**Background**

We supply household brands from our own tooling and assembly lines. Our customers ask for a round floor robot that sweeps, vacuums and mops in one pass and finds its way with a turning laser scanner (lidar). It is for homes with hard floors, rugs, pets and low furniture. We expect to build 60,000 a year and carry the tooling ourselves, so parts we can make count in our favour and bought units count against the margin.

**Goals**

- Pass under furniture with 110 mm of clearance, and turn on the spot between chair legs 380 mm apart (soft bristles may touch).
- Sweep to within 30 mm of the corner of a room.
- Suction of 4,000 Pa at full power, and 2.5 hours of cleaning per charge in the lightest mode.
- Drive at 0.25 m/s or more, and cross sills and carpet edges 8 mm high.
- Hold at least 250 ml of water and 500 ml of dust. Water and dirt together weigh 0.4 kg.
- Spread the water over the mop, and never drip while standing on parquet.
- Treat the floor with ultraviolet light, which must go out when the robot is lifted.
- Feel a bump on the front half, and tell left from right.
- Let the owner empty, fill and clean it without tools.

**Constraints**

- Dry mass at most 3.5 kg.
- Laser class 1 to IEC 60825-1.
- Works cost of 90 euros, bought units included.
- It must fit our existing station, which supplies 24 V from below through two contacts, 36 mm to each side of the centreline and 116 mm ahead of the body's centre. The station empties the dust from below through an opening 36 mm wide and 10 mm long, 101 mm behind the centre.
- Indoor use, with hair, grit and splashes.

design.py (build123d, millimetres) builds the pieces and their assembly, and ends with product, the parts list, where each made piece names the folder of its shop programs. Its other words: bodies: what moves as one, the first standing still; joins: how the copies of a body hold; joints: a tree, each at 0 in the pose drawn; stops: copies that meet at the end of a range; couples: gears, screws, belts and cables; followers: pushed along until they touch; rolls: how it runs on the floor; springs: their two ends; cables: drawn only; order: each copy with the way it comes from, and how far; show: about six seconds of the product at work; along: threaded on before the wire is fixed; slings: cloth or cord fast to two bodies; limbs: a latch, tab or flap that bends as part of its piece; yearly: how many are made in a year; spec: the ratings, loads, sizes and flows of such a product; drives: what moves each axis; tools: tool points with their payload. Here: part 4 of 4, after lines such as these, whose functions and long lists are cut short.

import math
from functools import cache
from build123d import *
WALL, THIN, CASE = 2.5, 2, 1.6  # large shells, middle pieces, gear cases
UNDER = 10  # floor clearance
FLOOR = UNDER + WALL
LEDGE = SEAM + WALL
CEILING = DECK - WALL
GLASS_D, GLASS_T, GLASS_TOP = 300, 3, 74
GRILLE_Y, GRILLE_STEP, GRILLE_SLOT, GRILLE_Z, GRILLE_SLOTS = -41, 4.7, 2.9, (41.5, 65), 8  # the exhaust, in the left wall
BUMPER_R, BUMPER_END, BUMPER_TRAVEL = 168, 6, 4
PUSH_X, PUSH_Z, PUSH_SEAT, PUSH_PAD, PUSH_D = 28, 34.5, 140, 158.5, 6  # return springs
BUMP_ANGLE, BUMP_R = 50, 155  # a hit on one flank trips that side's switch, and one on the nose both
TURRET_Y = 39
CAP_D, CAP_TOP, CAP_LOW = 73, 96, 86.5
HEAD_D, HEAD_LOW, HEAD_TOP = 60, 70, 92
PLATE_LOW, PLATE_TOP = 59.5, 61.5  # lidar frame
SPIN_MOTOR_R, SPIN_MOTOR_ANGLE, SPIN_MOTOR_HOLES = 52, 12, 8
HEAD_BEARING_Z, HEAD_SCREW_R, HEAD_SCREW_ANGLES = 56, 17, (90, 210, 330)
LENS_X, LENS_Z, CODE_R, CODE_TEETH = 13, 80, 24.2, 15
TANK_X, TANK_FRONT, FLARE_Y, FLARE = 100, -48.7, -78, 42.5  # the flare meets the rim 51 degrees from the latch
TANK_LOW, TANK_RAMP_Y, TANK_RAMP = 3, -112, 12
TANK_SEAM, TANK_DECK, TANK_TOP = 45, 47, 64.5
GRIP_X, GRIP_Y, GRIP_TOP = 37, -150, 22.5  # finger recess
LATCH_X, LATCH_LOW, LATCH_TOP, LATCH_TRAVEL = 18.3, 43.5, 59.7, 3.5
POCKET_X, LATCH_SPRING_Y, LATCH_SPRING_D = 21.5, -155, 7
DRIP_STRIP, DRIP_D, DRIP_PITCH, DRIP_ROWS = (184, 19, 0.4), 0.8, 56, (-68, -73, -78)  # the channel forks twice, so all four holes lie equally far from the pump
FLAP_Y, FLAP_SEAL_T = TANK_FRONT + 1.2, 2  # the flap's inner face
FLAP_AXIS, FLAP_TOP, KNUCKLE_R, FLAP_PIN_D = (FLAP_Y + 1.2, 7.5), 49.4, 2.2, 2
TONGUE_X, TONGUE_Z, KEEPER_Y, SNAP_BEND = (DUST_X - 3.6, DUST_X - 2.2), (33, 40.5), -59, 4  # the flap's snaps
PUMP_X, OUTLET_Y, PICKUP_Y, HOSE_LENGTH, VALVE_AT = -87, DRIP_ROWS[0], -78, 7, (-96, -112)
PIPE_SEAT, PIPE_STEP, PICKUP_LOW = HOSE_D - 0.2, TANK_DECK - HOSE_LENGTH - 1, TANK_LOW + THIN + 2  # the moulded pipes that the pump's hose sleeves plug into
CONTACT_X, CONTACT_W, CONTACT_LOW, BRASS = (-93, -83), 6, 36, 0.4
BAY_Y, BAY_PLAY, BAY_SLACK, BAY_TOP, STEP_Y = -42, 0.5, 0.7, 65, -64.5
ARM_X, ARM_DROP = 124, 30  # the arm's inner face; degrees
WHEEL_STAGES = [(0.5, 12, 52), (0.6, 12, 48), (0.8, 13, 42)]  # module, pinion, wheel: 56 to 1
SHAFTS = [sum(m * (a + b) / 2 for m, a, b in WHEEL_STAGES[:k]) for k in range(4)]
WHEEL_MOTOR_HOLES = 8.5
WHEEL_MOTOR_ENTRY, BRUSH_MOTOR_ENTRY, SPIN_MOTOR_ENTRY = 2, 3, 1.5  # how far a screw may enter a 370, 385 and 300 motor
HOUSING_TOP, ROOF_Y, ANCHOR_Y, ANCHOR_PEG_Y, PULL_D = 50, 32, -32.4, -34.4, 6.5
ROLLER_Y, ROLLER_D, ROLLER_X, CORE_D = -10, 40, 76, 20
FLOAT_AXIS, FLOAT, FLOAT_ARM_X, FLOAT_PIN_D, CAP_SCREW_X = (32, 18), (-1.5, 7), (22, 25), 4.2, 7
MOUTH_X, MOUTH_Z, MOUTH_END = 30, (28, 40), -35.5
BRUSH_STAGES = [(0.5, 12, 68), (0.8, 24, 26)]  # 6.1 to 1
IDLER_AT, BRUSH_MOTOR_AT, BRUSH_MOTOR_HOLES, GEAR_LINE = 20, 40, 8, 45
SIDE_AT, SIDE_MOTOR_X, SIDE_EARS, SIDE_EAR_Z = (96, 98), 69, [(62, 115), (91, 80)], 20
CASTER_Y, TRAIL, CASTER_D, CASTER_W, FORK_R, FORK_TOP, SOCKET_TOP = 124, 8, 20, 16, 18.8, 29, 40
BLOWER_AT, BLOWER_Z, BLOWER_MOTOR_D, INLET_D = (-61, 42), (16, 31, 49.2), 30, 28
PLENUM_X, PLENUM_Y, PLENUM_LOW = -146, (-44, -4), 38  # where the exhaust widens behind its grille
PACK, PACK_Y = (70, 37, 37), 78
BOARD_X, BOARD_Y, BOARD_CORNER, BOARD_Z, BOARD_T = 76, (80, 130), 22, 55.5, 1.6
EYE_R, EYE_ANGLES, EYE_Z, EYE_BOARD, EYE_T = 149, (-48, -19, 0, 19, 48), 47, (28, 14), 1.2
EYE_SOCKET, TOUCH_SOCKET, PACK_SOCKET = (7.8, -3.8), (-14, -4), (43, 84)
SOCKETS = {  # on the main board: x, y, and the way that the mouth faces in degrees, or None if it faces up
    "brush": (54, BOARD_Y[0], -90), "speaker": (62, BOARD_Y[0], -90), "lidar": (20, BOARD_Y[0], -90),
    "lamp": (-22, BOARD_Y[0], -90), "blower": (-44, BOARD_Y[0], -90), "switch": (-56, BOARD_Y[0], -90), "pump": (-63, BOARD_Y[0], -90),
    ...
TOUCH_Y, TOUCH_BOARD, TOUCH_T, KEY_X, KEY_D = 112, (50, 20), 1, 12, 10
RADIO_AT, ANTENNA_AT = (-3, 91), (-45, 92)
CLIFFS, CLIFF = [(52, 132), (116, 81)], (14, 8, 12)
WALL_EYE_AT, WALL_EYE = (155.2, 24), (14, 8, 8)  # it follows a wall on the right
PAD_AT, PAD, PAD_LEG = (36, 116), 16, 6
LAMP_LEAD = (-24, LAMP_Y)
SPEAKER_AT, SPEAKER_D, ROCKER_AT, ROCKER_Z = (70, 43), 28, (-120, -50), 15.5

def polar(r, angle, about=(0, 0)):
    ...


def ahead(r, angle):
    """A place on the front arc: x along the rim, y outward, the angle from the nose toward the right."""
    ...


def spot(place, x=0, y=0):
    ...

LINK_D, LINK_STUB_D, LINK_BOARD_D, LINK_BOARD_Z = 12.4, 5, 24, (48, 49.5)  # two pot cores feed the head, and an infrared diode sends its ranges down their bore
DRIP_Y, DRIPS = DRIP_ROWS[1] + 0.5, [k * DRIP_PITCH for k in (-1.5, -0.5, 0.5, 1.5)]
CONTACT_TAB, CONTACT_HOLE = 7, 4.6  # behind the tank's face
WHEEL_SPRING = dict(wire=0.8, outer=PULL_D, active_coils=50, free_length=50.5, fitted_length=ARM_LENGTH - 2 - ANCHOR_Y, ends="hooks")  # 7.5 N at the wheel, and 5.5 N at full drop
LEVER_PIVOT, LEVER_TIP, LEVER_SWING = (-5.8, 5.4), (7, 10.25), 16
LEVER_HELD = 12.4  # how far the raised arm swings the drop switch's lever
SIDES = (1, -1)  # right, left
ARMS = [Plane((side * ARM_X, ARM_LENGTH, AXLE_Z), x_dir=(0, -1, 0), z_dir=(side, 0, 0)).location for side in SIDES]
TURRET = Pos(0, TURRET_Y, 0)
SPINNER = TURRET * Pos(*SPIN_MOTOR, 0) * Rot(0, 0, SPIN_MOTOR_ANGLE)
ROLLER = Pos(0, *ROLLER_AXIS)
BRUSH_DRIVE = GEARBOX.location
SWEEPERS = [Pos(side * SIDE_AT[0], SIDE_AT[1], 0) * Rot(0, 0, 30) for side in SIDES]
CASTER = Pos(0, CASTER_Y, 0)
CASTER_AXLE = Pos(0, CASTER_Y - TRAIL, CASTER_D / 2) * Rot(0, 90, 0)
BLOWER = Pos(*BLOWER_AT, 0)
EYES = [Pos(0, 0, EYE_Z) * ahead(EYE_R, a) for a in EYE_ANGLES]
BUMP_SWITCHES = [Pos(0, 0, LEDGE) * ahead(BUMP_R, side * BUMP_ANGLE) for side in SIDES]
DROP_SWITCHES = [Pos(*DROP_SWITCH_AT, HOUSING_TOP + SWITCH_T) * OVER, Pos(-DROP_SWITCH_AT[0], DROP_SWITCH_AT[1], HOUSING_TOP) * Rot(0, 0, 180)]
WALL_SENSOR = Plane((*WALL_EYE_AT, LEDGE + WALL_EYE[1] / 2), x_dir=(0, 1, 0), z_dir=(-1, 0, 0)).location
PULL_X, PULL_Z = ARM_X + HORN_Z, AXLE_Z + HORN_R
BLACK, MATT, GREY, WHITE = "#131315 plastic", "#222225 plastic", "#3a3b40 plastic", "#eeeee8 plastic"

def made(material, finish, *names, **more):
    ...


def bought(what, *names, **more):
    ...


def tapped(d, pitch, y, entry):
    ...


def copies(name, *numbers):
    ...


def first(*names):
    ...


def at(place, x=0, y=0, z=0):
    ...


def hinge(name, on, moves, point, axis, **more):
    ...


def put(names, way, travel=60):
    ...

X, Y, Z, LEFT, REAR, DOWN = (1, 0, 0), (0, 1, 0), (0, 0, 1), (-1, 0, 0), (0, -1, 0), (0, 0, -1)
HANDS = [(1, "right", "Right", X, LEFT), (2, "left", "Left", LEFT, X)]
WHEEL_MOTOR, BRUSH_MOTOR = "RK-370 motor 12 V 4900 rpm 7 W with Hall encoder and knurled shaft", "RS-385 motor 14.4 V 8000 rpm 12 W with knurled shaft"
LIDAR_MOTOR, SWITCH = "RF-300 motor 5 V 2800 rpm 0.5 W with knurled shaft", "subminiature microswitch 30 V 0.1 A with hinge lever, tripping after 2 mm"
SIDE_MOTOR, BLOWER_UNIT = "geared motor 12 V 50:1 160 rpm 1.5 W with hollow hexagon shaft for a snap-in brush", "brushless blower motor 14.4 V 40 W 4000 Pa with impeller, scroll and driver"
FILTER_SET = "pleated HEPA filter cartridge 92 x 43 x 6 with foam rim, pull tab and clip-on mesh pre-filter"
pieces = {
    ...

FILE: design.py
    **made("foam", "#303030 foam", "Duct gasket", "Mouth gasket", "Exhaust gasket", "Flap seal"),  # a soft polyurethane, 10 kPa when squeezed by a quarter: 7 N on the tank and 9 N on the flap
    **made("foam", "#303030 foam", "Neck seal"),  # closed-cell EPDM
    **made("fabric", "#9aa6b4 fabric", "Cloth"),  # drawn as the floor presses its pile, which is 2 mm deeper when free
    **made("aluminium 5052-H32", "#3c3c42 anodised aluminium", "Cap disc"),
    **made("brass C260", "nickel", "Charging pad", set=True),
    **made("brass C260", "nickel", "Tank contact"),
    **made("cold-heading steel C10C", "zinc steel", "Caster stem"),
    **made("stainless steel 304", "stainless steel", "Wheel spring", "Bumper spring", "Latch spring"),
    **made("FR4", "green", "Main board", "Sensor board", "Touch board"),
    **bought("toughened glass disc 300 x 3, printed black behind", "Glass", finish="#17171a gloss paint", material="glass"),
    **bought("quartz window 62 x 12 x 1", "Lamp window", finish="clear", material="glass"),
    **bought("TAPPING 2.9x9.5", "Shell screw", "Housing screw", "Board screw", "Wheel screw"),
    **bought("TAPPING 2.2x6.5", "Strip screw", "Arm screw", "Gearmotor screw", "Pivot cap screw", "Gear cover screw", "Duct screw", "Door screw", "Sensor screw", "Link screw"),
    **bought("TAPPING 2.2x6.5", "Tank screw", finish="stainless steel"),
    **bought("TAPPING 2.2x9.5", "Lidar screw", "Hood screw"),
    **bought("TAPPING 2.2x19", "Gearbox screw"),
    **bought("ISO7045 M3x4", "Wheel motor screw"),  # the motors' screws have a locking patch
    **bought("ISO7045 M2.5x4", "Brush motor screw"),
    **bought("ISO7045 M2x3", "Lidar motor screw"),
    **bought("ISO2338 2x16", "Gear pin"),
    **bought("ISO2338 2x12", "Idler pin"),
    **bought("knurled pin for plastics 2 x 10", "Flap pin", finish="stainless steel", material="stainless steel 304"),
    **bought("knurled pin for plastics 2.5 x 22", "Caster pin", finish="stainless steel", material="stainless steel 304"),
    **bought("push-on retaining clip 2 x 6 x 0.3", "Switch ring", finish="stainless steel", material="stainless spring steel 301"),
    **bought("internal push-in retaining clip 16 x 0.3", "Bearing ring", finish="stainless steel", material="stainless spring steel 301"),
    **bought("DIN6799 3.2", "Caster clip"),
    **bought("BEARING 688", "Wheel bearing outer ring", "Wheel bearing inner ring", "Brush bearing outer ring", "Brush bearing inner ring"),
    **bought("BEARING 684", "Idle bearing outer ring", "Idle bearing inner ring"),
    **bought("BEARING 6804", "Head bearing outer ring", "Head bearing inner ring"),
    **bought("SWITCH rocker", "Power switch"),
    **bought(WHEEL_MOTOR, "Wheel motor", finish="zinc steel", grams=55, threads=tapped(3, 0.5, WHEEL_MOTOR_HOLES, WHEEL_MOTOR_ENTRY)),
    **bought(WHEEL_MOTOR, "Wheel motor rotor", finish="blackened steel", grams=3),
    **bought(BRUSH_MOTOR, "Brush motor", finish="zinc steel", grams=77, threads=tapped(2.5, 0.45, BRUSH_MOTOR_HOLES, BRUSH_MOTOR_ENTRY)),
    **bought(BRUSH_MOTOR, "Brush motor rotor", finish="steel", grams=1.6),
    **bought(LIDAR_MOTOR, "Lidar motor", finish="zinc steel", grams=21, threads=tapped(2, 0.4, SPIN_MOTOR_HOLES, SPIN_MOTOR_ENTRY)),
    **bought(LIDAR_MOTOR, "Lidar motor rotor", finish="steel", grams=0.5),
    **bought(SIDE_MOTOR + ", right", "Right side gearmotor", finish=GREY, material="ABS", grams=48),
    **bought(SIDE_MOTOR + ", right", "Right side shaft", finish=WHITE, material="acetal (POM)", grams=4),
    **bought(SIDE_MOTOR + ", left", "Left side gearmotor", finish=GREY, material="ABS", grams=48),
    **bought(SIDE_MOTOR + ", left", "Left side shaft", finish=WHITE, material="acetal (POM)", grams=4),
    **bought(BLOWER_UNIT, "Blower", finish=MATT, grams=105),
    **bought(BLOWER_UNIT, "Impeller", finish=WHITE, grams=30),
    **bought("inductive power transmitter 5 V 1.5 W, pot core 12.4 mm on its driver board, with infrared data receiver", "Link transmitter", finish=BLACK, grams=6),
    **bought("inductive power receiver 5 V 1 W, pot core 12.4 mm, with infrared data diode", "Link receiver", finish=BLACK, grams=2),
    **bought("laser triangulation ranging sensor 5 V 1 W, class 1, 0.1 to 8 m", "Ranging core", finish=BLACK, grams=22),
    **bought("slotted optical interrupter 3.3 V", "Interrupter", finish=BLACK, grams=0.3),
    **bought("round belt 65 x 1.5", "Lidar belt", finish="#e2622b rubber", material="rubber NBR"),  # stretched by an eighth
    **bought(SWITCH, "Bump switch", "Drop switch", finish=BLACK, grams=0.5),
    **bought(SWITCH, "Bump switch lever", "Drop switch lever", finish="stainless steel", material="stainless spring steel 301"),
    **bought("lithium-ion battery pack 14.4 V 3200 mAh with protection and thermistor", "Battery", finish="#1f6fd6 plastic", grams=205),
    **bought("reflective infrared cliff sensor 3.3 V", "Cliff sensor", finish=BLACK, grams=2),
    **bought("reflective infrared wall sensor 3.3 V, 5 to 60 mm", "Wall sensor", finish=BLACK, grams=1.5),
    **bought("UV-C LED strip 14.4 V 0.5 W", "UV lamp", finish=WHITE, grams=3),
    **bought("self-adhesive 2.4 GHz foil antenna with U.FL lead", "Antenna", finish=BLACK, grams=0.3),
    **bought("speaker 28 mm 8 ohm 1 W", "Speaker", finish="blackened steel", grams=7),
    **bought("spring contact block, 2 poles 1 A", "Contact block", finish=BLACK, grams=2),
    **bought("spring contact block, 2 poles 1 A", "Contact pin", finish="brass", material="brass C260", grams=0.2),
    **bought("micro diaphragm water pump 5 V 0.5 W", "Pump", finish=WHITE, grams=14),
    **bought("silicone duckbill check valve 4 mm", "Air valve", finish="#d8d8d4 rubber", material="silicone"),  # opens at 1 kPa, so 40 mm of water can't siphon through the idle pump
    **bought(FILTER_SET, "Filter", finish="#f2f2ee felt", material="foam", grams=8),
    **bought(FILTER_SET, "Filter screen", finish=GREY, material="PA6", grams=2),
    **bought("hook-and-loop tape 8 mm, both halves", "Hook tape", "Edge tape", finish="#202020 fabric", material="fabric"),  # hooks glued to the tank and loops sewn to the cloth, which peels off, as one piece
    **bought("nylon bristle strip 152 mm with T-foot", "Bristle row", finish=BLACK, material="PA6", grams=3),
    **bought("nylon bristle tuft 70 mm", "Long tuft", finish=BLACK, material="PA6", grams=0.3),
    **bought("nylon bristle tuft 20 mm", "Short tuft", finish=BLACK, material="PA6", grams=0.1),
}

bodies = {
    "body": first("Chassis"),
    "bumper": first("Bumper", "Bumper window", "Bumper strip") + copies("Strip screw", *range(1, 6)),
    "lidar head": first("Lidar rotor", "Ranging core", "Lidar hood", "Head bearing inner ring", "Link receiver") + copies("Hood screw", 1, 2, 3),
    "lidar pulley": first("Lidar motor rotor", "Lidar pulley"),
    "caster": first("Caster fork", "Caster stem", "Caster clip", "Caster pin"),
    "caster roller": first("Caster roller"),
    "brush unit": first("Brush housing", "Brush guard", "Squeegee", "Bellows", "Idle cap", "Idle bearing outer ring", "Brush gear case", "Brush gear cover", "Gear cover screw", "Brush motor", "Idler pin", "Brush bearing outer ring") + copies("Gearbox screw", 1, 2) + copies("Brush motor screw", 1, 2),
    "roller": first("Roller core", "Drive plug", "Idle plug", "Idle bearing inner ring", "Brush gear", "Brush bearing inner ring") + copies("Roller blade", 1, 2) + copies("Bristle row", 1, 2),
    "brush idler": first("Brush idler"),
    "brush rotor": first("Brush motor rotor", "Brush pinion"),
    "impeller": first("Impeller"),
    "tank": first("Tank body", "Tank deck", "Tank cover", "Latch spring", "Fill plug", "Neck seal", "Filter", "Filter screen", "Pump", "Air valve", "Port flap", "Drip strip", "Edge tape", "Cloth") + copies("Tank screw", *range(1, 7)) + copies("Flap pin", 1, 2) + copies("Hose", 1, 2) + copies("Tank contact", 1, 2) + copies("Hook tape", 1, 2, 3, 4),
    "latch": first("Latch"),
    "flap": first("Dust flap", "Flap seal"),
}

joins = [
    *[[tape, other, "glue"] for tape in copies("Glass tape", 1, 2, 3, 4) for other in first("Glass", "Top shell")],
    *[[*first(a, b), how] for a, b, how in [
        ("Bumper window", "Bumper", "glue"), ("Cap disc", "Turret cage", "glue"), ("Touch board", "Glass", "glue"), ("Antenna", "Top shell", "glue"),
        ("Head bearing outer ring", "Lidar frame", "press"), ("Head bearing inner ring", "Lidar rotor", "press"),
        ("Link receiver", "Lidar rotor", "glue"), ("Interrupter", "Lidar frame", "glue"), ("Lidar pulley", "Lidar motor rotor", "press"),
        ("Caster stem", "Caster fork", "press"), ("Caster pin", "Caster fork", "press"), ("Caster bush", "Chassis", "snap"),
        ("Brush guard", "Brush housing", "snap"), ("Squeegee", "Brush guard", "glue"), ("Bellows", "Brush housing", "glue"), ("Mouth gasket", "Bellows frame", "glue"),
        ("Drive plug", "Roller core", "glue"), ("Idle plug", "Roller core", "glue"), ("Idle bearing outer ring", "Idle cap", "press"), ("Idle bearing inner ring", "Idle plug", "press"),
        ("Brush bearing outer ring", "Brush gear case", "press"), ("Brush bearing inner ring", "Brush gear", "press"), ("Idler pin", "Brush gear case", "press"), ("Brush pinion", "Brush motor rotor", "press"),
        ("Blower cradle", "Chassis", "press"), ("Blower", "Blower cradle", "press"), ("Blower seal", "Duct", "glue"), ("Duct gasket", "Duct", "glue"), ("Exhaust gasket", "Exhaust duct", "glue"),
        ("Battery pad", "Battery", "glue"), ("UV lamp", "Chassis", "glue"), ("Lamp window", "Chassis", "glue"), ("Speaker", "Chassis", "glue"), ("Wall sensor", "Chassis", "glue"), ("Power switch", "Chassis", "snap"),
        ("Tank deck", "Tank body", "weld"), ("Fill plug", "Tank deck", "press"), ("Filter", "Tank cover", "press"), ("Air valve", "Tank deck", "press"), ("Hose", "Tank body", "press"),
        ("Drip strip", "Tank body", "glue"), ("Flap seal", "Dust flap", "glue"), ("Neck seal", "Tank cover", "glue"),
        ("Port flap", "Tank body", "glue"),  # along its front edge only: the station's suction bends the rest open
    ]],
    *[[name, "Chassis-1", "glue"] for name in copies("Cliff sensor", 1, 2, 3, 4)],
    *[[name, "Exhaust duct-1", "glue"] for name in copies("Muffler", 1, 2)],
    *[[name, "Chassis-1", "clamp"] for name in copies("Switch ring", 1, 2)],
    *[[name, "Chassis-1", "stake"] for name in copies("Charging pad", 1, 2)],  # two tabs folded over
    *[[name, "Tank body-1", "press"] for name in copies("Flap pin", 1, 2)],
    *[[name, "Pump-1", "press"] for name in copies("Hose", 1, 2)],
    *[[name, "Tank deck-1", "press"] for name in copies("Tank contact", 1, 2) + copies("Hose", 1, 2)],  # the cover stands over the contacts, and keeps them on their pegs
    *[join for tape in copies("Hook tape", 1, 2, 3, 4) + first("Edge tape") for join in ([tape, "Tank body-1", "glue"], [tape, "Cloth-1", "sew"])],
]

joints = [
    {"name": "bumper", "type": "slide", "on": "body", "moves": "bumper", "at": [0, BUMPER_R, PUSH_Z], "axis": REAR, "range": [0, BUMPER_TRAVEL]},
    hinge("lidar", "body", "lidar head", at(TURRET, z=HEAD_BEARING_Z + 3.5), Z),
    hinge("lidar pulley", "body", "lidar pulley", at(SPINNER, z=PLATE_LOW), Z),
    hinge("caster swivel", "body", "caster", at(CASTER, z=FORK_TOP + 5), Z),
    hinge("caster roller", "caster", "caster roller", at(CASTER_AXLE), X),
    hinge("brush float", "body", "brush unit", (0, *FLOAT_AXIS), LEFT, range=list(FLOAT), holds_by="load", lifted=True),  # at 0 the roller lies on the floor
    hinge("main brush", "brush unit", "roller", at(ROLLER), LEFT),  # it sweeps toward the rear
    hinge("brush idler", "brush unit", "brush idler", at(BRUSH_DRIVE, IDLER_AT, 0, 7), LEFT),
    hinge("brush rotor", "brush unit", "brush rotor", at(BRUSH_DRIVE, BRUSH_MOTOR_AT), LEFT),
    hinge("blower", "body", "impeller", at(BLOWER, z=BLOWER_Z[1]), Z),
    {"name": "tank", "type": "slide", "on": "body", "moves": "tank", "at": [0, FLARE_Y, TANK_SEAM], "axis": REAR, "range": [0, 130], "comes_out": True, "after": {"latch": LATCH_TRAVEL}, "holds_by": first("Latch", "Top shell")},
    {"name": "latch", "type": "slide", "on": "tank", "moves": "latch", "at": [0, LATCH_SPRING_Y, LATCH_LOW], "axis": DOWN, "range": [0, LATCH_TRAVEL]},
    # The two snaps needn't be pressed: a pull on the flap cams them aside
    hinge("dust flap", "tank", "flap", (0, *FLAP_AXIS), LEFT, range=[0, 90], after={"latch": LATCH_TRAVEL, "tank": 130, "right flap snap": SNAP_BEND, "left flap snap": SNAP_BEND}, holds_by=first("Dust flap", "Tank body")),
]

stops = [
    {"joint": "bumper", "at": 0, "between": first("Bumper", "Top shell")},
    {"joint": "bumper", "at": BUMPER_TRAVEL, "between": first("Bumper", "Chassis")},
    {"joint": "brush float", "at": FLOAT[0], "between": first("Brush housing", "Chassis")},
    {"joint": "brush float", "at": FLOAT[1], "between": first("Brush housing", "Duct")},
    {"joint": "latch", "at": 0, "between": first("Latch", "Tank cover")},
    {"joint": "latch", "at": LATCH_TRAVEL, "between": first("Latch", "Tank body")},
    {"joint": "dust flap", "at": 0, "between": first("Dust flap", "Tank cover")},
]

couples = [
    {"follows": "lidar pulley", "drive": "lidar", "between": first("Lidar pulley", "Lidar rotor"), "belt": "Lidar belt-1"},
    {"follows": "brush idler", "drive": "main brush", "ratio": -BRUSH_STAGES[1][2] / BRUSH_STAGES[1][1], "between": first("Brush idler", "Brush gear")},
    {"follows": "brush rotor", "drive": "brush idler", "ratio": -BRUSH_STAGES[0][2] / BRUSH_STAGES[0][1], "between": first("Brush pinion", "Brush idler")},
]

drives = [
    {"joint": "lidar", "by": first("Lidar motor", "Lidar motor rotor"), "rated": 0.002, "peak": 0.008, "speed": 320 * 6},
    {"joint": "main brush", "by": first("Brush motor", "Brush motor rotor"), "rated": 0.05, "peak": 0.18, "speed": 1300 * 6},
    {"joint": "blower", "by": first("Blower", "Impeller"), "rated": 0.008, "peak": 0.016, "speed": 30000 * 6},
]

springs = [{"copy": "Latch spring-1", "from": ["tank", [0, LATCH_SPRING_Y, GRIP_TOP + THIN]], "to": ["latch", [0, LATCH_SPRING_Y, LATCH_LOW]]}]
limbs, followers, wheel_steps, sweeper_steps = [], [], [], []

for (n, hand, Hand, outward, inward), side, arm, sweeper in zip(HANDS, SIDES, ARMS, SWEEPERS):
    one = lambda *names: [f"{name}-{n}" for name in names]
    cover, housing, gearmotor, shaft = first(f"{Hand} arm cover", f"{Hand} wheel housing", f"{Hand} side gearmotor", f"{Hand} side shaft")
    pins, motor_screws, arm_screws = copies("Gear pin", 2 * n - 1, 2 * n), copies("Wheel motor screw", 2 * n - 1, 2 * n), copies("Arm screw", 3 * n - 2, 3 * n - 1, 3 * n)
    tufts = copies("Long tuft", 3 * n - 2, 3 * n - 1, 3 * n) + one("Short tuft")
    bodies[f"{hand} arm"] = [cover, *one("Arm case", "Wheel motor", "Wheel bearing outer ring", "Bearing ring"), *pins, *motor_screws, *arm_screws]
    bodies[f"{hand} wheel"] = one("Wheel hub", "Tyre", "Wheel screw", "Output gear", "Wheel bearing inner ring")
    bodies[f"{hand} second gear"], bodies[f"{hand} first gear"], bodies[f"{hand} rotor"] = one("Second gear"), one("First gear"), one("Wheel motor rotor", "Wheel pinion")
    bodies[f"{hand} side brush"] = [shaft, *one("Side brush hub"), *tufts]
    joins += [[*one(a, b), "press"] for a, b in (("Wheel bearing outer ring", "Arm case"), ("Wheel bearing inner ring", "Output gear"), ("Wheel pinion", "Wheel motor rotor"))]
    joins += [[pin, f"Arm case-{n}", "press"] for pin in pins] + [[name, f"Side brush hub-{n}", "glue"] for name in tufts] + [[f"Side brush hub-{n}", shaft, "snap"]]
    joins += [[*one("Tyre", "Wheel hub"), "overmould"], [f"Switch ring-{n + 2}", housing, "clamp"], [*one("Bearing ring", "Arm case"), "clamp"]]
    joints.append(hinge(f"{hand} arm", "body", f"{hand} arm", at(arm), X, range=[0, ARM_DROP], lifted=True))
    train = [("rotor", "Wheel pinion"), ("first gear", "First gear"), ("second gear", "Second gear"), ("wheel", "Output gear")]
    joints += [hinge(f"{hand} {name}", f"{hand} arm", f"{hand} {name}", at(arm, s), LEFT) for (name, _), s in zip(train, SHAFTS)]
    couples += [{"follows": f"{hand} {a}", "drive": f"{hand} {b}", "ratio": -wheel / pinion, "between": one(p, q)} for (a, p), (b, q), (_, pinion, wheel) in zip(train, train[1:], WHEEL_STAGES)][::-1]
    joints.append(hinge(f"{hand} side brush", "body", f"{hand} side brush", at(sweeper, z=FLOOR), (0, 0, side)))
    stops += [{"joint": f"{hand} arm", "at": 0, "between": [cover, housing]}, {"joint": f"{hand} arm", "at": ARM_DROP, "between": [cover, "Chassis-1"]}]
    drives += [{"joint": f"{hand} wheel", "by": one("Wheel motor", "Wheel motor rotor"), "rated": 0.17, "peak": 0.7, "speed": 88 * 6},
               {"joint": f"{hand} side brush", "by": [gearmotor, shaft], "rated": 0.03, "peak": 0.12, "speed": 160 * 6}]
    springs += [{"copy": f"Wheel spring-{n}", "from": ["body", [side * PULL_X, ANCHOR_Y, PULL_Z]], "to": [f"{hand} arm", [side * PULL_X, ANCHOR_Y + WHEEL_SPRING["fitted_length"], PULL_Z]]},
                {"copy": f"Bumper spring-{n}", "from": ["body", [side * PUSH_X, PUSH_SEAT, PUSH_Z]], "to": ["bumper", [side * PUSH_X, PUSH_PAD, PUSH_Z]]}]
    bodies[f"{hand} bump lever"], bodies[f"{hand} drop lever"] = one("Bump switch lever"), one("Drop switch lever")
    joints += [hinge(f"{hand} bump lever", "body", f"{hand} bump lever", at(BUMP_SWITCHES[n - 1], *LEVER_PIVOT, 2.9), DOWN, range=[0, LEVER_SWING]),
               hinge(f"{hand} drop lever", "body", f"{hand} drop lever", at(DROP_SWITCHES[n - 1], *LEVER_PIVOT, 2.9), (0, 0, side), range=[-LEVER_HELD, LEVER_SWING - LEVER_HELD])]
    followers += [{"joint": f"{hand} bump lever", "between": [*one("Bump switch lever"), "Bumper-1"], "toward": -1}, {"joint": f"{hand} drop lever", "between": [*one("Drop switch lever"), cover], "toward": -1}]
    ends = sorted((side * (TONGUE_X[0] - 0.4), side * (TONGUE_X[1] + 1)))
    limbs.append({"name": f"{hand} flap snap", "of": "Dust flap-1", "box": [[ends[0], KEEPER_Y - 4, TONGUE_Z[0] - 0.5], [ends[1], FLAP_Y - 2.6, TONGUE_Z[1] + 0.5]],
                  "at": [side * sum(TONGUE_X) / 2, FLAP_Y - 1, sum(TONGUE_Z) / 2], "axis": [0, 0, -side], "range": [0, SNAP_BEND]})
    wheel_steps += [
        {"group": f"{hand} arm", "steps": [
            {"put": one("Arm case")}, put(one("Wheel bearing outer ring", "Wheel bearing inner ring"), inward, 10), put(one("Bearing ring"), inward, 10), put(pins, outward, 20),
            put(one("Wheel motor", "Wheel motor rotor"), inward, 35), put(motor_screws, outward, 15), put(one("Wheel pinion"), outward, 20),
            put(one("First gear"), outward, 20), put(one("Second gear"), outward, 20), put(one("Output gear"), outward, 40), put(cover, outward, 20), put(arm_screws, outward, 20),
            {"group": f"{hand} wheel", "steps": [{"put": one("Wheel hub")}, {"put": one("Tyre"), "in_place": "poured"}]},  # injected over the hub
            put(f"@{hand} wheel", inward, 45), put(one("Wheel screw"), inward, 15)]},
        put(f"@{hand} arm", Z, 70), put(housing, Z), put(copies("Housing screw", n, n + 2, n + 4), Z, 30), put(one("Drop switch", "Drop switch lever"), Z, 15), put(f"Switch ring-{n + 2}", Z, 10), put(one("Wheel spring"), Z, 15)]
    sweeper_steps += [{"group": f"{hand} side brush", "steps": [{"put": one("Side brush hub")}, put(tufts, Z, 10)]}, put(f"@{hand} side brush", DOWN, 15)]

robot_steps = [
    {"put": first("Chassis")},
    put(copies("Cliff sensor", 1, 2, 3, 4), Z), put(copies("Charging pad", 1, 2), DOWN, 15), put("UV lamp-1", DOWN, 15), put("Lamp window-1", DOWN, 10),
    put("Speaker-1", Z), put(first("Contact block") + copies("Contact pin", 1, 2), Z), put("Power switch-1", DOWN, 30), put("Wall sensor-1", Z, 20),
    put(first("Bump switch", "Bump switch lever"), Z, 20), put(["Bump switch-2", "Bump switch lever-2"], Z, 20), put(copies("Switch ring", 1, 2), Z, 10), put(copies("Bumper spring", 1, 2), Z, 20),
    {"group": "caster", "steps": [{"put": first("Caster fork")}, put("Caster stem-1", DOWN, 40), put("Caster roller-1", DOWN, 25), put("Caster pin-1", X, 35), put("Caster bush-1", Z, 25), put("Caster clip-1", LEFT, 7)]},
    put("@caster", DOWN, 40),
    *wheel_steps,
    put(first("Right side gearmotor", "Right side shaft"), Z), put(first("Left side gearmotor", "Left side shaft"), Z), put(copies("Gearmotor screw", 1, 2, 3, 4), Z, 40),
    {"group": "brush unit", "steps": [
        {"put": first("Brush housing")}, put("Bellows-1", REAR, 15), put("Bellows frame-1", REAR, 10), put("Mouth gasket-1", REAR, 10),
        {"group": "roller", "steps": [
            {"put": first("Roller core")}, put("Idle plug-1", LEFT, 15), put(copies("Roller blade", 1, 2) + copies("Bristle row", 1, 2), X, 2 * ROLLER_X + 5), put("Drive plug-1", X, 15),
            {"group": "idle cap", "steps": [{"put": first("Idle cap")}, put(first("Idle bearing outer ring", "Idle bearing inner ring"), X, 10)]}, put("@idle cap", LEFT, 10)]},
        put("@roller", DOWN, 45),
        {"group": "brush drive", "steps": [
            {"put": first("Brush gear case")}, put(first("Brush bearing outer ring", "Brush bearing inner ring"), LEFT, 10), put("Idler pin-1", X, 20), put(first("Brush motor", "Brush motor rotor"), LEFT, 20),
            put(copies("Brush motor screw", 1, 2), X, 20), put("Brush pinion-1", X, 15), put("Brush gear-1", X, 35), put("Brush idler-1", X, 20), put("Brush gear cover-1", X, 10), put("Gear cover screw-1", X, 15)]},
        put("@brush drive", X, 50), put(copies("Gearbox screw", 1, 2), X, 25)]},
    put("@brush unit", Z, 70), put("Pivot cap-1", Z), put(copies("Pivot cap screw", 1, 2), Z),
    {"group": "guard", "steps": [{"put": first("Brush guard")}, put("Squeegee-1", DOWN, 10)]}, put("@guard", DOWN, 20),
    put("Blower cradle-1", Z), put(first("Blower", "Impeller"), Z),
    {"group": "duct", "steps": [{"put": first("Duct")}, put("Blower seal-1", DOWN, 10), put("Duct gasket-1", REAR, 10)]}, put("@duct", Z, 25), put(copies("Duct screw", 1, 2), Z, 20),
    {"group": "exhaust", "steps": [{"put": first("Exhaust duct")}, put("Exhaust gasket-1", Y, 10), put(copies("Muffler", 1, 2), Z, 25)]}, put("@exhaust", Z, 45), put("Duct screw-3", Z, 25),
    put("Main board-1", Z, 20), put(copies("Board screw", 1, 2, 3, 4), Z, 20),
    {"group": "top", "steps": [
        {"put": first("Top shell")}, put(copies("Glass tape", 1, 2, 3, 4), Z, 10), put("Glass-1", Z, 10), put("Touch board-1", DOWN, 30), put("Antenna-1", DOWN, 30),
        put(copies("Sensor board", *range(1, 6)), DOWN, 30), put(copies("Sensor screw", *range(1, 6)), DOWN, 30),
        {"group": "cage", "steps": [{"put": first("Turret cage")}, put("Cap disc-1", Z, 10)]}, put("@cage", DOWN, 80),
        {"group": "lidar", "steps": [
            {"put": first("Lidar frame")}, put(first("Head bearing outer ring", "Head bearing inner ring"), Z, 15), put("Interrupter-1", Z, 15), put("Link transmitter-1", DOWN, 25), put(copies("Link screw", 1, 2, 3), DOWN, 15),
            put(first("Lidar motor", "Lidar motor rotor"), DOWN, 15), put(copies("Lidar motor screw", 1, 2), Z, 15), put("Lidar pulley-1", Z, 10),
            {"group": "rotor", "steps": [{"put": first("Lidar rotor")}, put("Link receiver-1", DOWN, 20)]}, put("@rotor", Z, 20),
            {"put": first("Lidar belt"), "in_place": "wound"},  # stretched over the two pulleys
            put("Ranging core-1", Z, 10), put("Lidar hood-1", Z, 25), put(copies("Hood screw", 1, 2, 3), Z, 30)]},
        put("@lidar", DOWN, 80), put(copies("Lidar screw", 1, 2, 3, 4), DOWN, 50)]},
    put("@top", Z, 60), put(copies("Shell screw", *range(1, 7)), DOWN, 50),
    {"group": "bumper", "steps": [{"put": first("Bumper")}, put("Bumper window-1", REAR, 170)]}, put("@bumper", Z, 60), put("Bumper strip-1", DOWN, 20), put(copies("Strip screw", *range(1, 6)), DOWN, 20),
    {"group": "battery", "steps": [{"put": first("Battery")}, put("Battery pad-1", Z, 10)]}, put("@battery", DOWN, 50), put("Battery door-1", DOWN, 15), put(copies("Door screw", 1, 2), DOWN, 15),
    *sweeper_steps,
]

order = [
    {"put": first("Tank body")}, put("Drip strip-1", DOWN, 10), put("Port flap-1", DOWN, 10),
    {"group": "deck", "steps": [{"put": first("Tank deck")}, put("Air valve-1", Z, 20)]}, put("@deck", Z, 45),
    {"group": "pump", "steps": [{"put": first("Pump")}, put(copies("Hose", 1, 2), DOWN, 10)]}, put("@pump", Z, 20),
    put(copies("Tank contact", 1, 2), Z, 20), put("Latch spring-1", Z, 40), put("Latch-1", Z, 35),
    {"group": "tank cover", "steps": [{"put": first("Tank cover")}, put("Neck seal-1", DOWN, 20), put(first("Filter", "Filter screen"), DOWN, 10)]}, put("@tank cover", Z, 30), put(copies("Tank screw", *range(1, 7)), Z, 15), put("Fill plug-1", Z, 20),
    {"group": "flap", "steps": [{"put": first("Dust flap")}, put("Flap seal-1", REAR, 20)]}, put("@flap", Y, 25), put("Flap pin-1", X, 15), put("Flap pin-2", LEFT, 15), put(copies("Hook tape", 1, 2, 3, 4) + first("Edge tape"), DOWN, 15), put("Cloth-1", DOWN, 20),
    {"group": "robot", "steps": robot_steps}, {**put("@robot", Y, 130), "aside": {"Latch-1": [0, 0, -LATCH_TRAVEL]}},
]


def lead(d, colours, start, *points, end, on=()):
    """Cores side by side, from (point, direction) through the points to (point, direction); on names the bodies that the last points ride on."""
    path, colours = [Vector(p) for p in (start[0], *points, end[0])], colours.split()
    ways = [way.normalized() for way in (Vector(start[1]), *[(b - a).normalized() + (c - b).normalized() for a, b, c in zip(path, path[1:], path[2:])], Vector(end[1]))]
    carriers, sides = ["body"] * (len(path) - len(on)) + list(on), [Vector(Y if abs(ways[0].X) > 0.9 else X)]
    for way in ways:
        sides.append((sides[-1] - way * sides[-1].dot(way)).normalized())
    return [{"d": d, "finish": f"{colour} plastic",
             "through": [[body, [round(v, 2) for v in p + side * (d + 0.1) * (k - (len(colours) - 1) / 2)], [round(v, 3) for v in way]] for body, p, way, side in zip(carriers, path, ways, sides[1:])]}
            for k, colour in enumerate(colours)]


def socket(name, pole=0):
    """Where a lead is crimped in a socket of the main board, and which way it leaves."""
    x, y, way = SOCKETS[name]
    if way is None:
        return (x + pole, y, BOARD_Z + BOARD_T + SOCKET_HEIGHT), Z
    return (*polar(-2, way, polar(pole, way + 90, (x, y))), BOARD_Z + BOARD_T + 2), (*polar(1, way), 0)


def eye_socket(n):
    return at(EYES[n - 1], *EYE_SOCKET, EYE_T + SOCKET_HEIGHT), DOWN


SOCKET_HEIGHT, ARCH, LOOP = 4.3, 66, 65.2
AWG18, AWG26, AWG30 = 1.8, 1, 0.6  # over the insulation: 10 A, 2 A, 0.8 A
TWIN, THREE, FIVE = "red black", "red black yellow", "red black yellow white blue"

# Rails
#   PACK     14.4 V, 9.4 A with every drive at its peak: battery -> Micro-Fit plug, 10.5 A a pole -> 10 A fuse F1 -> 60 A MOSFET Q1, which the power switch turns on
#   SYSTEM   0.7 A, through one diode from PACK and one from the pads (24 V dock), so the controllers start on the dock even if the pack is flat
#   charging from SYSTEM through a blocking diode, on the dock: LT3652HV, 0.8 A to 16.8 V, with pre-charge, timer and the pack's thermistor. It needs no controller, and works with the switch off
#   +5V      1.5 A, TPS5430 from SYSTEM: lidar, pump, amplifier
#   +3V3     0.6 A peak, AMS1117 from +5V: STM32 motor controller, ESP32-S3 mapping and Wi-Fi module, gyro and accelerometer, sensors, infrared emitters
# Loads and inputs, each with the socket that its cable leaves
#   wheel motors, 1.5 A peak: DRV8870 bridges, which also brake; Hall encoders and drop switches share the 7-pole "wheel" sockets
#   main brush, cut at 2 A by its shunt; side brushes, 0.5 A peak, cut by their shunts; pump; UV lamp; lidar motor: low-side MOSFETs with flyback diodes; "brush", "sweeper", "pump", "lamp", "lidar"
#   side brushes, pump and lamp each have a resettable fuse; the lamp's current also passes one MOSFET for each drop switch, which conducts only while the raised arm presses the switch, and one that a comparator on any cliff sensor opens, so a dropped wheel or a tipped front puts it out whatever the controller does
#   the tank is sensed through its pump's winding, and without it the controller keeps the blower off; "pump"
#   blower, 2.8 A on two cores each way: its own driver, with PWM in and speed out; "blower"
#   ranging core through the inductive and infrared link, switched off at rest, and the interrupter: "lidar"
#   cliff sensors, wall sensor, bump switches, sensor boards ("eye"), touch board, speaker: their own sockets; a knock on the turret is felt by the accelerometer
#   The lightest mode takes 18 W: blower 4 at 45% of its speed, main brush 4, wheels 3, side brushes 1.5, lidar 2, logic 2, pump and lamp 1.5. Full power takes 69 W, and lasts 40 minutes.
#   The 12 V motors run on PWM, which keeps their mean voltage at 12 V or less.
#   There is no stop button: the power switch cuts the battery off from every rail, and the controller stops the drives once either drop switch has been free for 1 s.
#   The leads of what hangs in the top shell have loops, so that the shell lifts 60 mm before they are unplugged.
#   At the boards the leads end in keyed JST or Micro-Fit plugs, whose housings are left out
cables = [
    *lead(AWG18, "red white black", ((*PACK_SOCKET, BOARD_Z - 8.5), DOWN), (43.5, 84.5, 25), (44, 82.4, 19), (45, 77, 16.5), (46, 71.6, 19), (46.5, 69.5, 25), (45.5, 69, 33), end=((PACK[0] / 2, 69, 42), LEFT)),
    *lead(AWG26, TWIN, socket("brush"), (55, 70, 55), (54, 62, 42), (44, 44, 37), (34, 30, 41), (37, 20, 47), end=(at(BRUSH_DRIVE, BRUSH_MOTOR_AT + 4, 0, -38), X), on=["brush unit"] * 2),
    *lead(AWG30, TWIN, socket("speaker"), (63, 71, 55), (68, 56, 40), end=((*SPEAKER_AT, FLOOR + 7), DOWN)),
    *lead(AWG30, THREE, socket("lidar", 0.5), (20, 70, 57), (19, 56, 55.5), (17, 50, 40), (11, 46, 27), (2, 41, 31), end=((0, TURRET_Y, LINK_BOARD_Z[0]), Z)),
    *lead(AWG30, TWIN, socket("lidar", 3), (23, 70, 57), (25, 56, 55.5), (29, 51, 38), (39, 50, 24), (50, 46, 31), end=(at(SPINNER, 0, -6, PLATE_LOW - 12.3), Z)),
    *lead(AWG30, THREE, socket("lidar", -2.5), (17.5, 70, 57), (22, 55, 55.5), (22, 42, 41), (14, 27, 33), (3, 19, 43), end=((0, TURRET_Y - CODE_R, PLATE_LOW - 1), Z)),
    *lead(AWG30, THREE, ((0, TURRET_Y, HEAD_LOW), Z), (0, TURRET_Y + 4, HEAD_LOW + 6), end=((0, TURRET_Y + 8, HEAD_LOW + THIN), DOWN), on=["lidar head"] * 3),
    *lead(AWG30, TWIN, socket("lamp"), (-22, 70, 57), (-24, 56, 56.3), (*LAMP_LEAD, 46), end=((*LAMP_LEAD, UNDER + 7), DOWN)),
    *lead(AWG26, "red red yellow blue black black", socket("blower"), (-44, 73, 53), (-45, 71, 38), (-48, 65, 29), end=((*polar(BLOWER_MOTOR_D / 2, 60, BLOWER_AT), 28.6), (*polar(1, 240), 0))),
    *[core for k, colour in zip(SIDES, TWIN.split()) for core in lead(
        AWG30, colour, socket("switch", k / 2), (-57 + k / 2, 76.5, 59.3), (-68, 68.5 - k / 2, 58.5), (-80, 66 - k / 2, 44), (-83 + k / 2, 59, 24), (-85 + k / 2, 40, 19), (-88 + k / 2, 14, 24), (-88 + k / 2, -12, 40), (-93 + k / 2, -31, 47), (-104, -42.5 - k / 2, 48), (ROCKER_AT[0] + 3.5 * k + 2, -49, 44),
        end=((ROCKER_AT[0] + 3.5 * k, ROCKER_AT[1], ROCKER_Z + 17.1), DOWN))],
    *[core for k, x, colour in zip(SIDES[::-1], CONTACT_X, TWIN.split()) for core in (
        *lead(AWG30, colour, socket("pump", k / 2), (-65 + k / 2, 76.5, 59), (-74, 73 - k / 2, 55), (-82.5, 68 - k / 2, 42), (-85.5 + k / 2, 60, 22), (-88 + k / 2, 40, 17), (-88.5 + k / 2, 14, 21), (-88 + k / 2, -12, 35), (x - 3 * (k > 0), -27, 39.5), end=((x, BAY_Y + 7, CONTACT_LOW + 4), REAR)),
        *lead(AWG30, colour, ((x, OUTLET_Y + 5, TANK_DECK + 6), Y), end=((x, TANK_FRONT - CONTACT_TAB + 0.5, TANK_DECK + BRASS), (0, 1, -1)), on=["tank"] * 2))],
    *lead(AWG30, FIVE, socket("touch"), (14, 101, 65.5), (13, 87, 65.5), (4, 81, 65.5), (-8, 87, 65.5), (-13, 100, 63), (-14, 111, 60.8), end=((TOUCH_SOCKET[0], TOUCH_Y - TOUCH_SOCKET[1], GLASS_TOP - GLASS_T - TOUCH_T - SOCKET_HEIGHT), Z)),
    *lead(AWG30, THREE, socket("wall"), (58, 102, LOOP), (84, 84, 64.5), (122, 70, 60), (142, 52, 55), (150, 32, 44), end=(at(WALL_SENSOR, 0, 0, WALL_EYE[2] - 2)[:2] + [LEDGE + WALL_EYE[1]], DOWN)),
    *lead(1.1, "black", ((RADIO_AT[0] + 6, RADIO_AT[1] + 7, BOARD_Z + BOARD_T + 6), LEFT), (-14, 95, 63.6), (-34, 83, 64.8), (-62, 76, 65), (-73, 84, 65.5), end=((ANTENNA_AT[0] - 16, ANTENNA_AT[1], CEILING - 1), X)),  # coaxial
    *lead(AWG30, FIVE, socket("eye 1"), (-65, 109, ARCH - 0.4), (-80, 95, 64.5), (-98, 78, 64), (-109, 83, 63), (-104, 96, 62), end=eye_socket(1)),
    *lead(AWG30, FIVE, socket("eye 2"), (-42, 121, LOOP), (-45, 105, LOOP), (-39, 98, LOOP), (-34, 105, LOOP), (-37, 130, LOOP - 0.5), end=eye_socket(2)),
    *lead(AWG30, FIVE, socket("eye 3"), (6.5, 131, ARCH), (7, 135, 58), (7.5, 134.5, 42), (12.5, 136, 36), (17, 138, 43), (15, 138, 57), (10.5, 142.5, 62), end=eye_socket(3)),
    *lead(AWG30, FIVE, socket("eye 4"), (41.5, 121, LOOP), (37, 105, LOOP), (42.5, 98, LOOP), (48, 105, LOOP), (51, 127, LOOP - 0.5), end=eye_socket(4)),
    *lead(AWG30, FIVE, socket("eye 5"), (65, 109, ARCH - 0.4), (80, 95, 64.5), (97, 75, 64), (110, 74, 63), (113, 85, 61), end=eye_socket(5)),
]

for (n, hand, *_), side, arm in zip(HANDS, SIDES, ARMS):
    here = lambda *points: [(side * x, y, z) for x, y, z in points]
    inward = (-side, 0, 0)
    cables += [
        *lead(AWG26, FIVE, socket(f"{hand} wheel", -2), *here((88, 91, 55), (93, 87, 44), (91, 77, 34)), end=(at(arm, -11, 0, -33), REAR), on=[f"{hand} arm"]),
        *[core for k, colour in enumerate(TWIN.split()) for core in (
            *lead(AWG30, colour, socket(f"{hand} wheel", 4 + 2 * k), *here((96, 88 - 2 * k, 59), (113 - 5 * k, 78, 58)), end=(at(DROP_SWITCHES[n - 1], -5 * k, -3.7, 2.9 - side / 2), DOWN)),
            *lead(AWG30, colour, socket(f"{hand} bump", k - 0.5), *here((22 + k, 132.5, ARCH), (22 + k, 137.5, 58), (26 + k, 132, 44), (45, 120 + k, 39), (70, 114 + k, 38), (94, 105 - 3 * k, 36), (105, 97 - 2 * k, 30.5)),
                  end=(at(BUMP_SWITCHES[n - 1], -5 * k, -4.5, 2.9), (*spot(ahead(1, side * BUMP_ANGLE)), 0))))],
        *lead(AWG26, TWIN, socket(f"{hand} sweeper"), *here((87, 103, 52)), end=((side * (SIDE_MOTOR_X + 12.2), SIDE_AT[1], 43), inward)),
        *lead(AWG30, THREE, socket(f"{hand} outer cliff"), *here((61, 118, ARCH), (88, 106, 62), (98, 90, 48), (112, 82, 34)), end=(here((*CLIFFS[1], FLOOR - 1 + CLIFF[2]))[0], DOWN)),
        *lead(AWG30, THREE, socket(f"{hand} inner cliff"), *here((30, 132.5, ARCH), (28, 138, 58), (30, 137, 44), (44, 133, 34)), end=(here((CLIFFS[0][0] - 5, CLIFFS[0][1], FLOOR - 1 + CLIFF[2]))[0], DOWN)),
        *lead(AWG26, TWIN.split()[n - 1], socket("dock", -side), (side - 5, 138, 54), (side * 9 - 4, 137, 42), *here((28, 132, 35)), end=(here((PAD_AT[0], PAD_AT[1] + PAD / 2 + 2, FLOOR + BRASS))[0], DOWN)),
    ]

product = {
    "name": "Robot vacuum and mop with lidar",
    "yearly": 60000,
    "pieces": pieces,
    "bodies": bodies,
    "joins": joins,
    "joints": joints,
    "stops": stops,
    "couples": couples,
    "drives": drives,
    "springs": springs,
    "limbs": limbs,
    "followers": followers,
    "slings": [["Bellows-1", "brush unit", "body"]],  # a rubber boot, glued to the housing and to its frame; its fold unrolls, and it never comes taut
    "rolls": {"along": Y, "wheels": [["right wheel", "Tyre-1"], ["left wheel", "Tyre-2"], ["caster roller", "Caster roller-1"]]},
    "tools": [{"on": "Tank body-1", "at": [0, -110, 25], "payload_kg": 0.4}],  # water and dirt
    "cables": cables,
    "order": order,
    "show": [
        {"move": {"lidar": 720, "blower": 1440}, "seconds": 1, "steady": True},
        {"move": {"roll": 400, "lidar": 3600, "blower": 7200, "main brush": 4320, "right side brush": 1800, "left side brush": 1800}, "seconds": 3, "steady": True},
        {"move": {"bumper": BUMPER_TRAVEL, "brush float": FLOAT[1], "lidar": 3960}, "seconds": 0.4},
        {"move": {"bumper": 0, "brush float": 0, "roll": 250, "lidar": 4680}, "seconds": 1},
        {"move": {"latch": LATCH_TRAVEL}, "seconds": 0.3},
        {"move": {"tank": 130}, "seconds": 1},
    ],
    "spec": {
        "size": [336, 333, CAP_TOP], "grams": 3100, "volts": 14.4, "watts": 18, "run_hours": 2.5,  # watts and hours: in the lightest mode
        "flows": [{"of": "air", "bar": 0.04, "in": [0, MOUTH_END + 6, sum(MOUTH_Z) / 2], "out": [PLENUM_X - 11, sum(PLENUM_Y) / 2, sum(GRILLE_Z) / 2]},
                  {"of": "water", "bar": 0.1, "in": [PUMP_X, PICKUP_Y, PICKUP_LOW + 2], "out": [max(DRIPS), DRIP_ROWS[2], TANK_LOW + DRIP_STRIP[2]], "bore": 0.6}],
    },
}
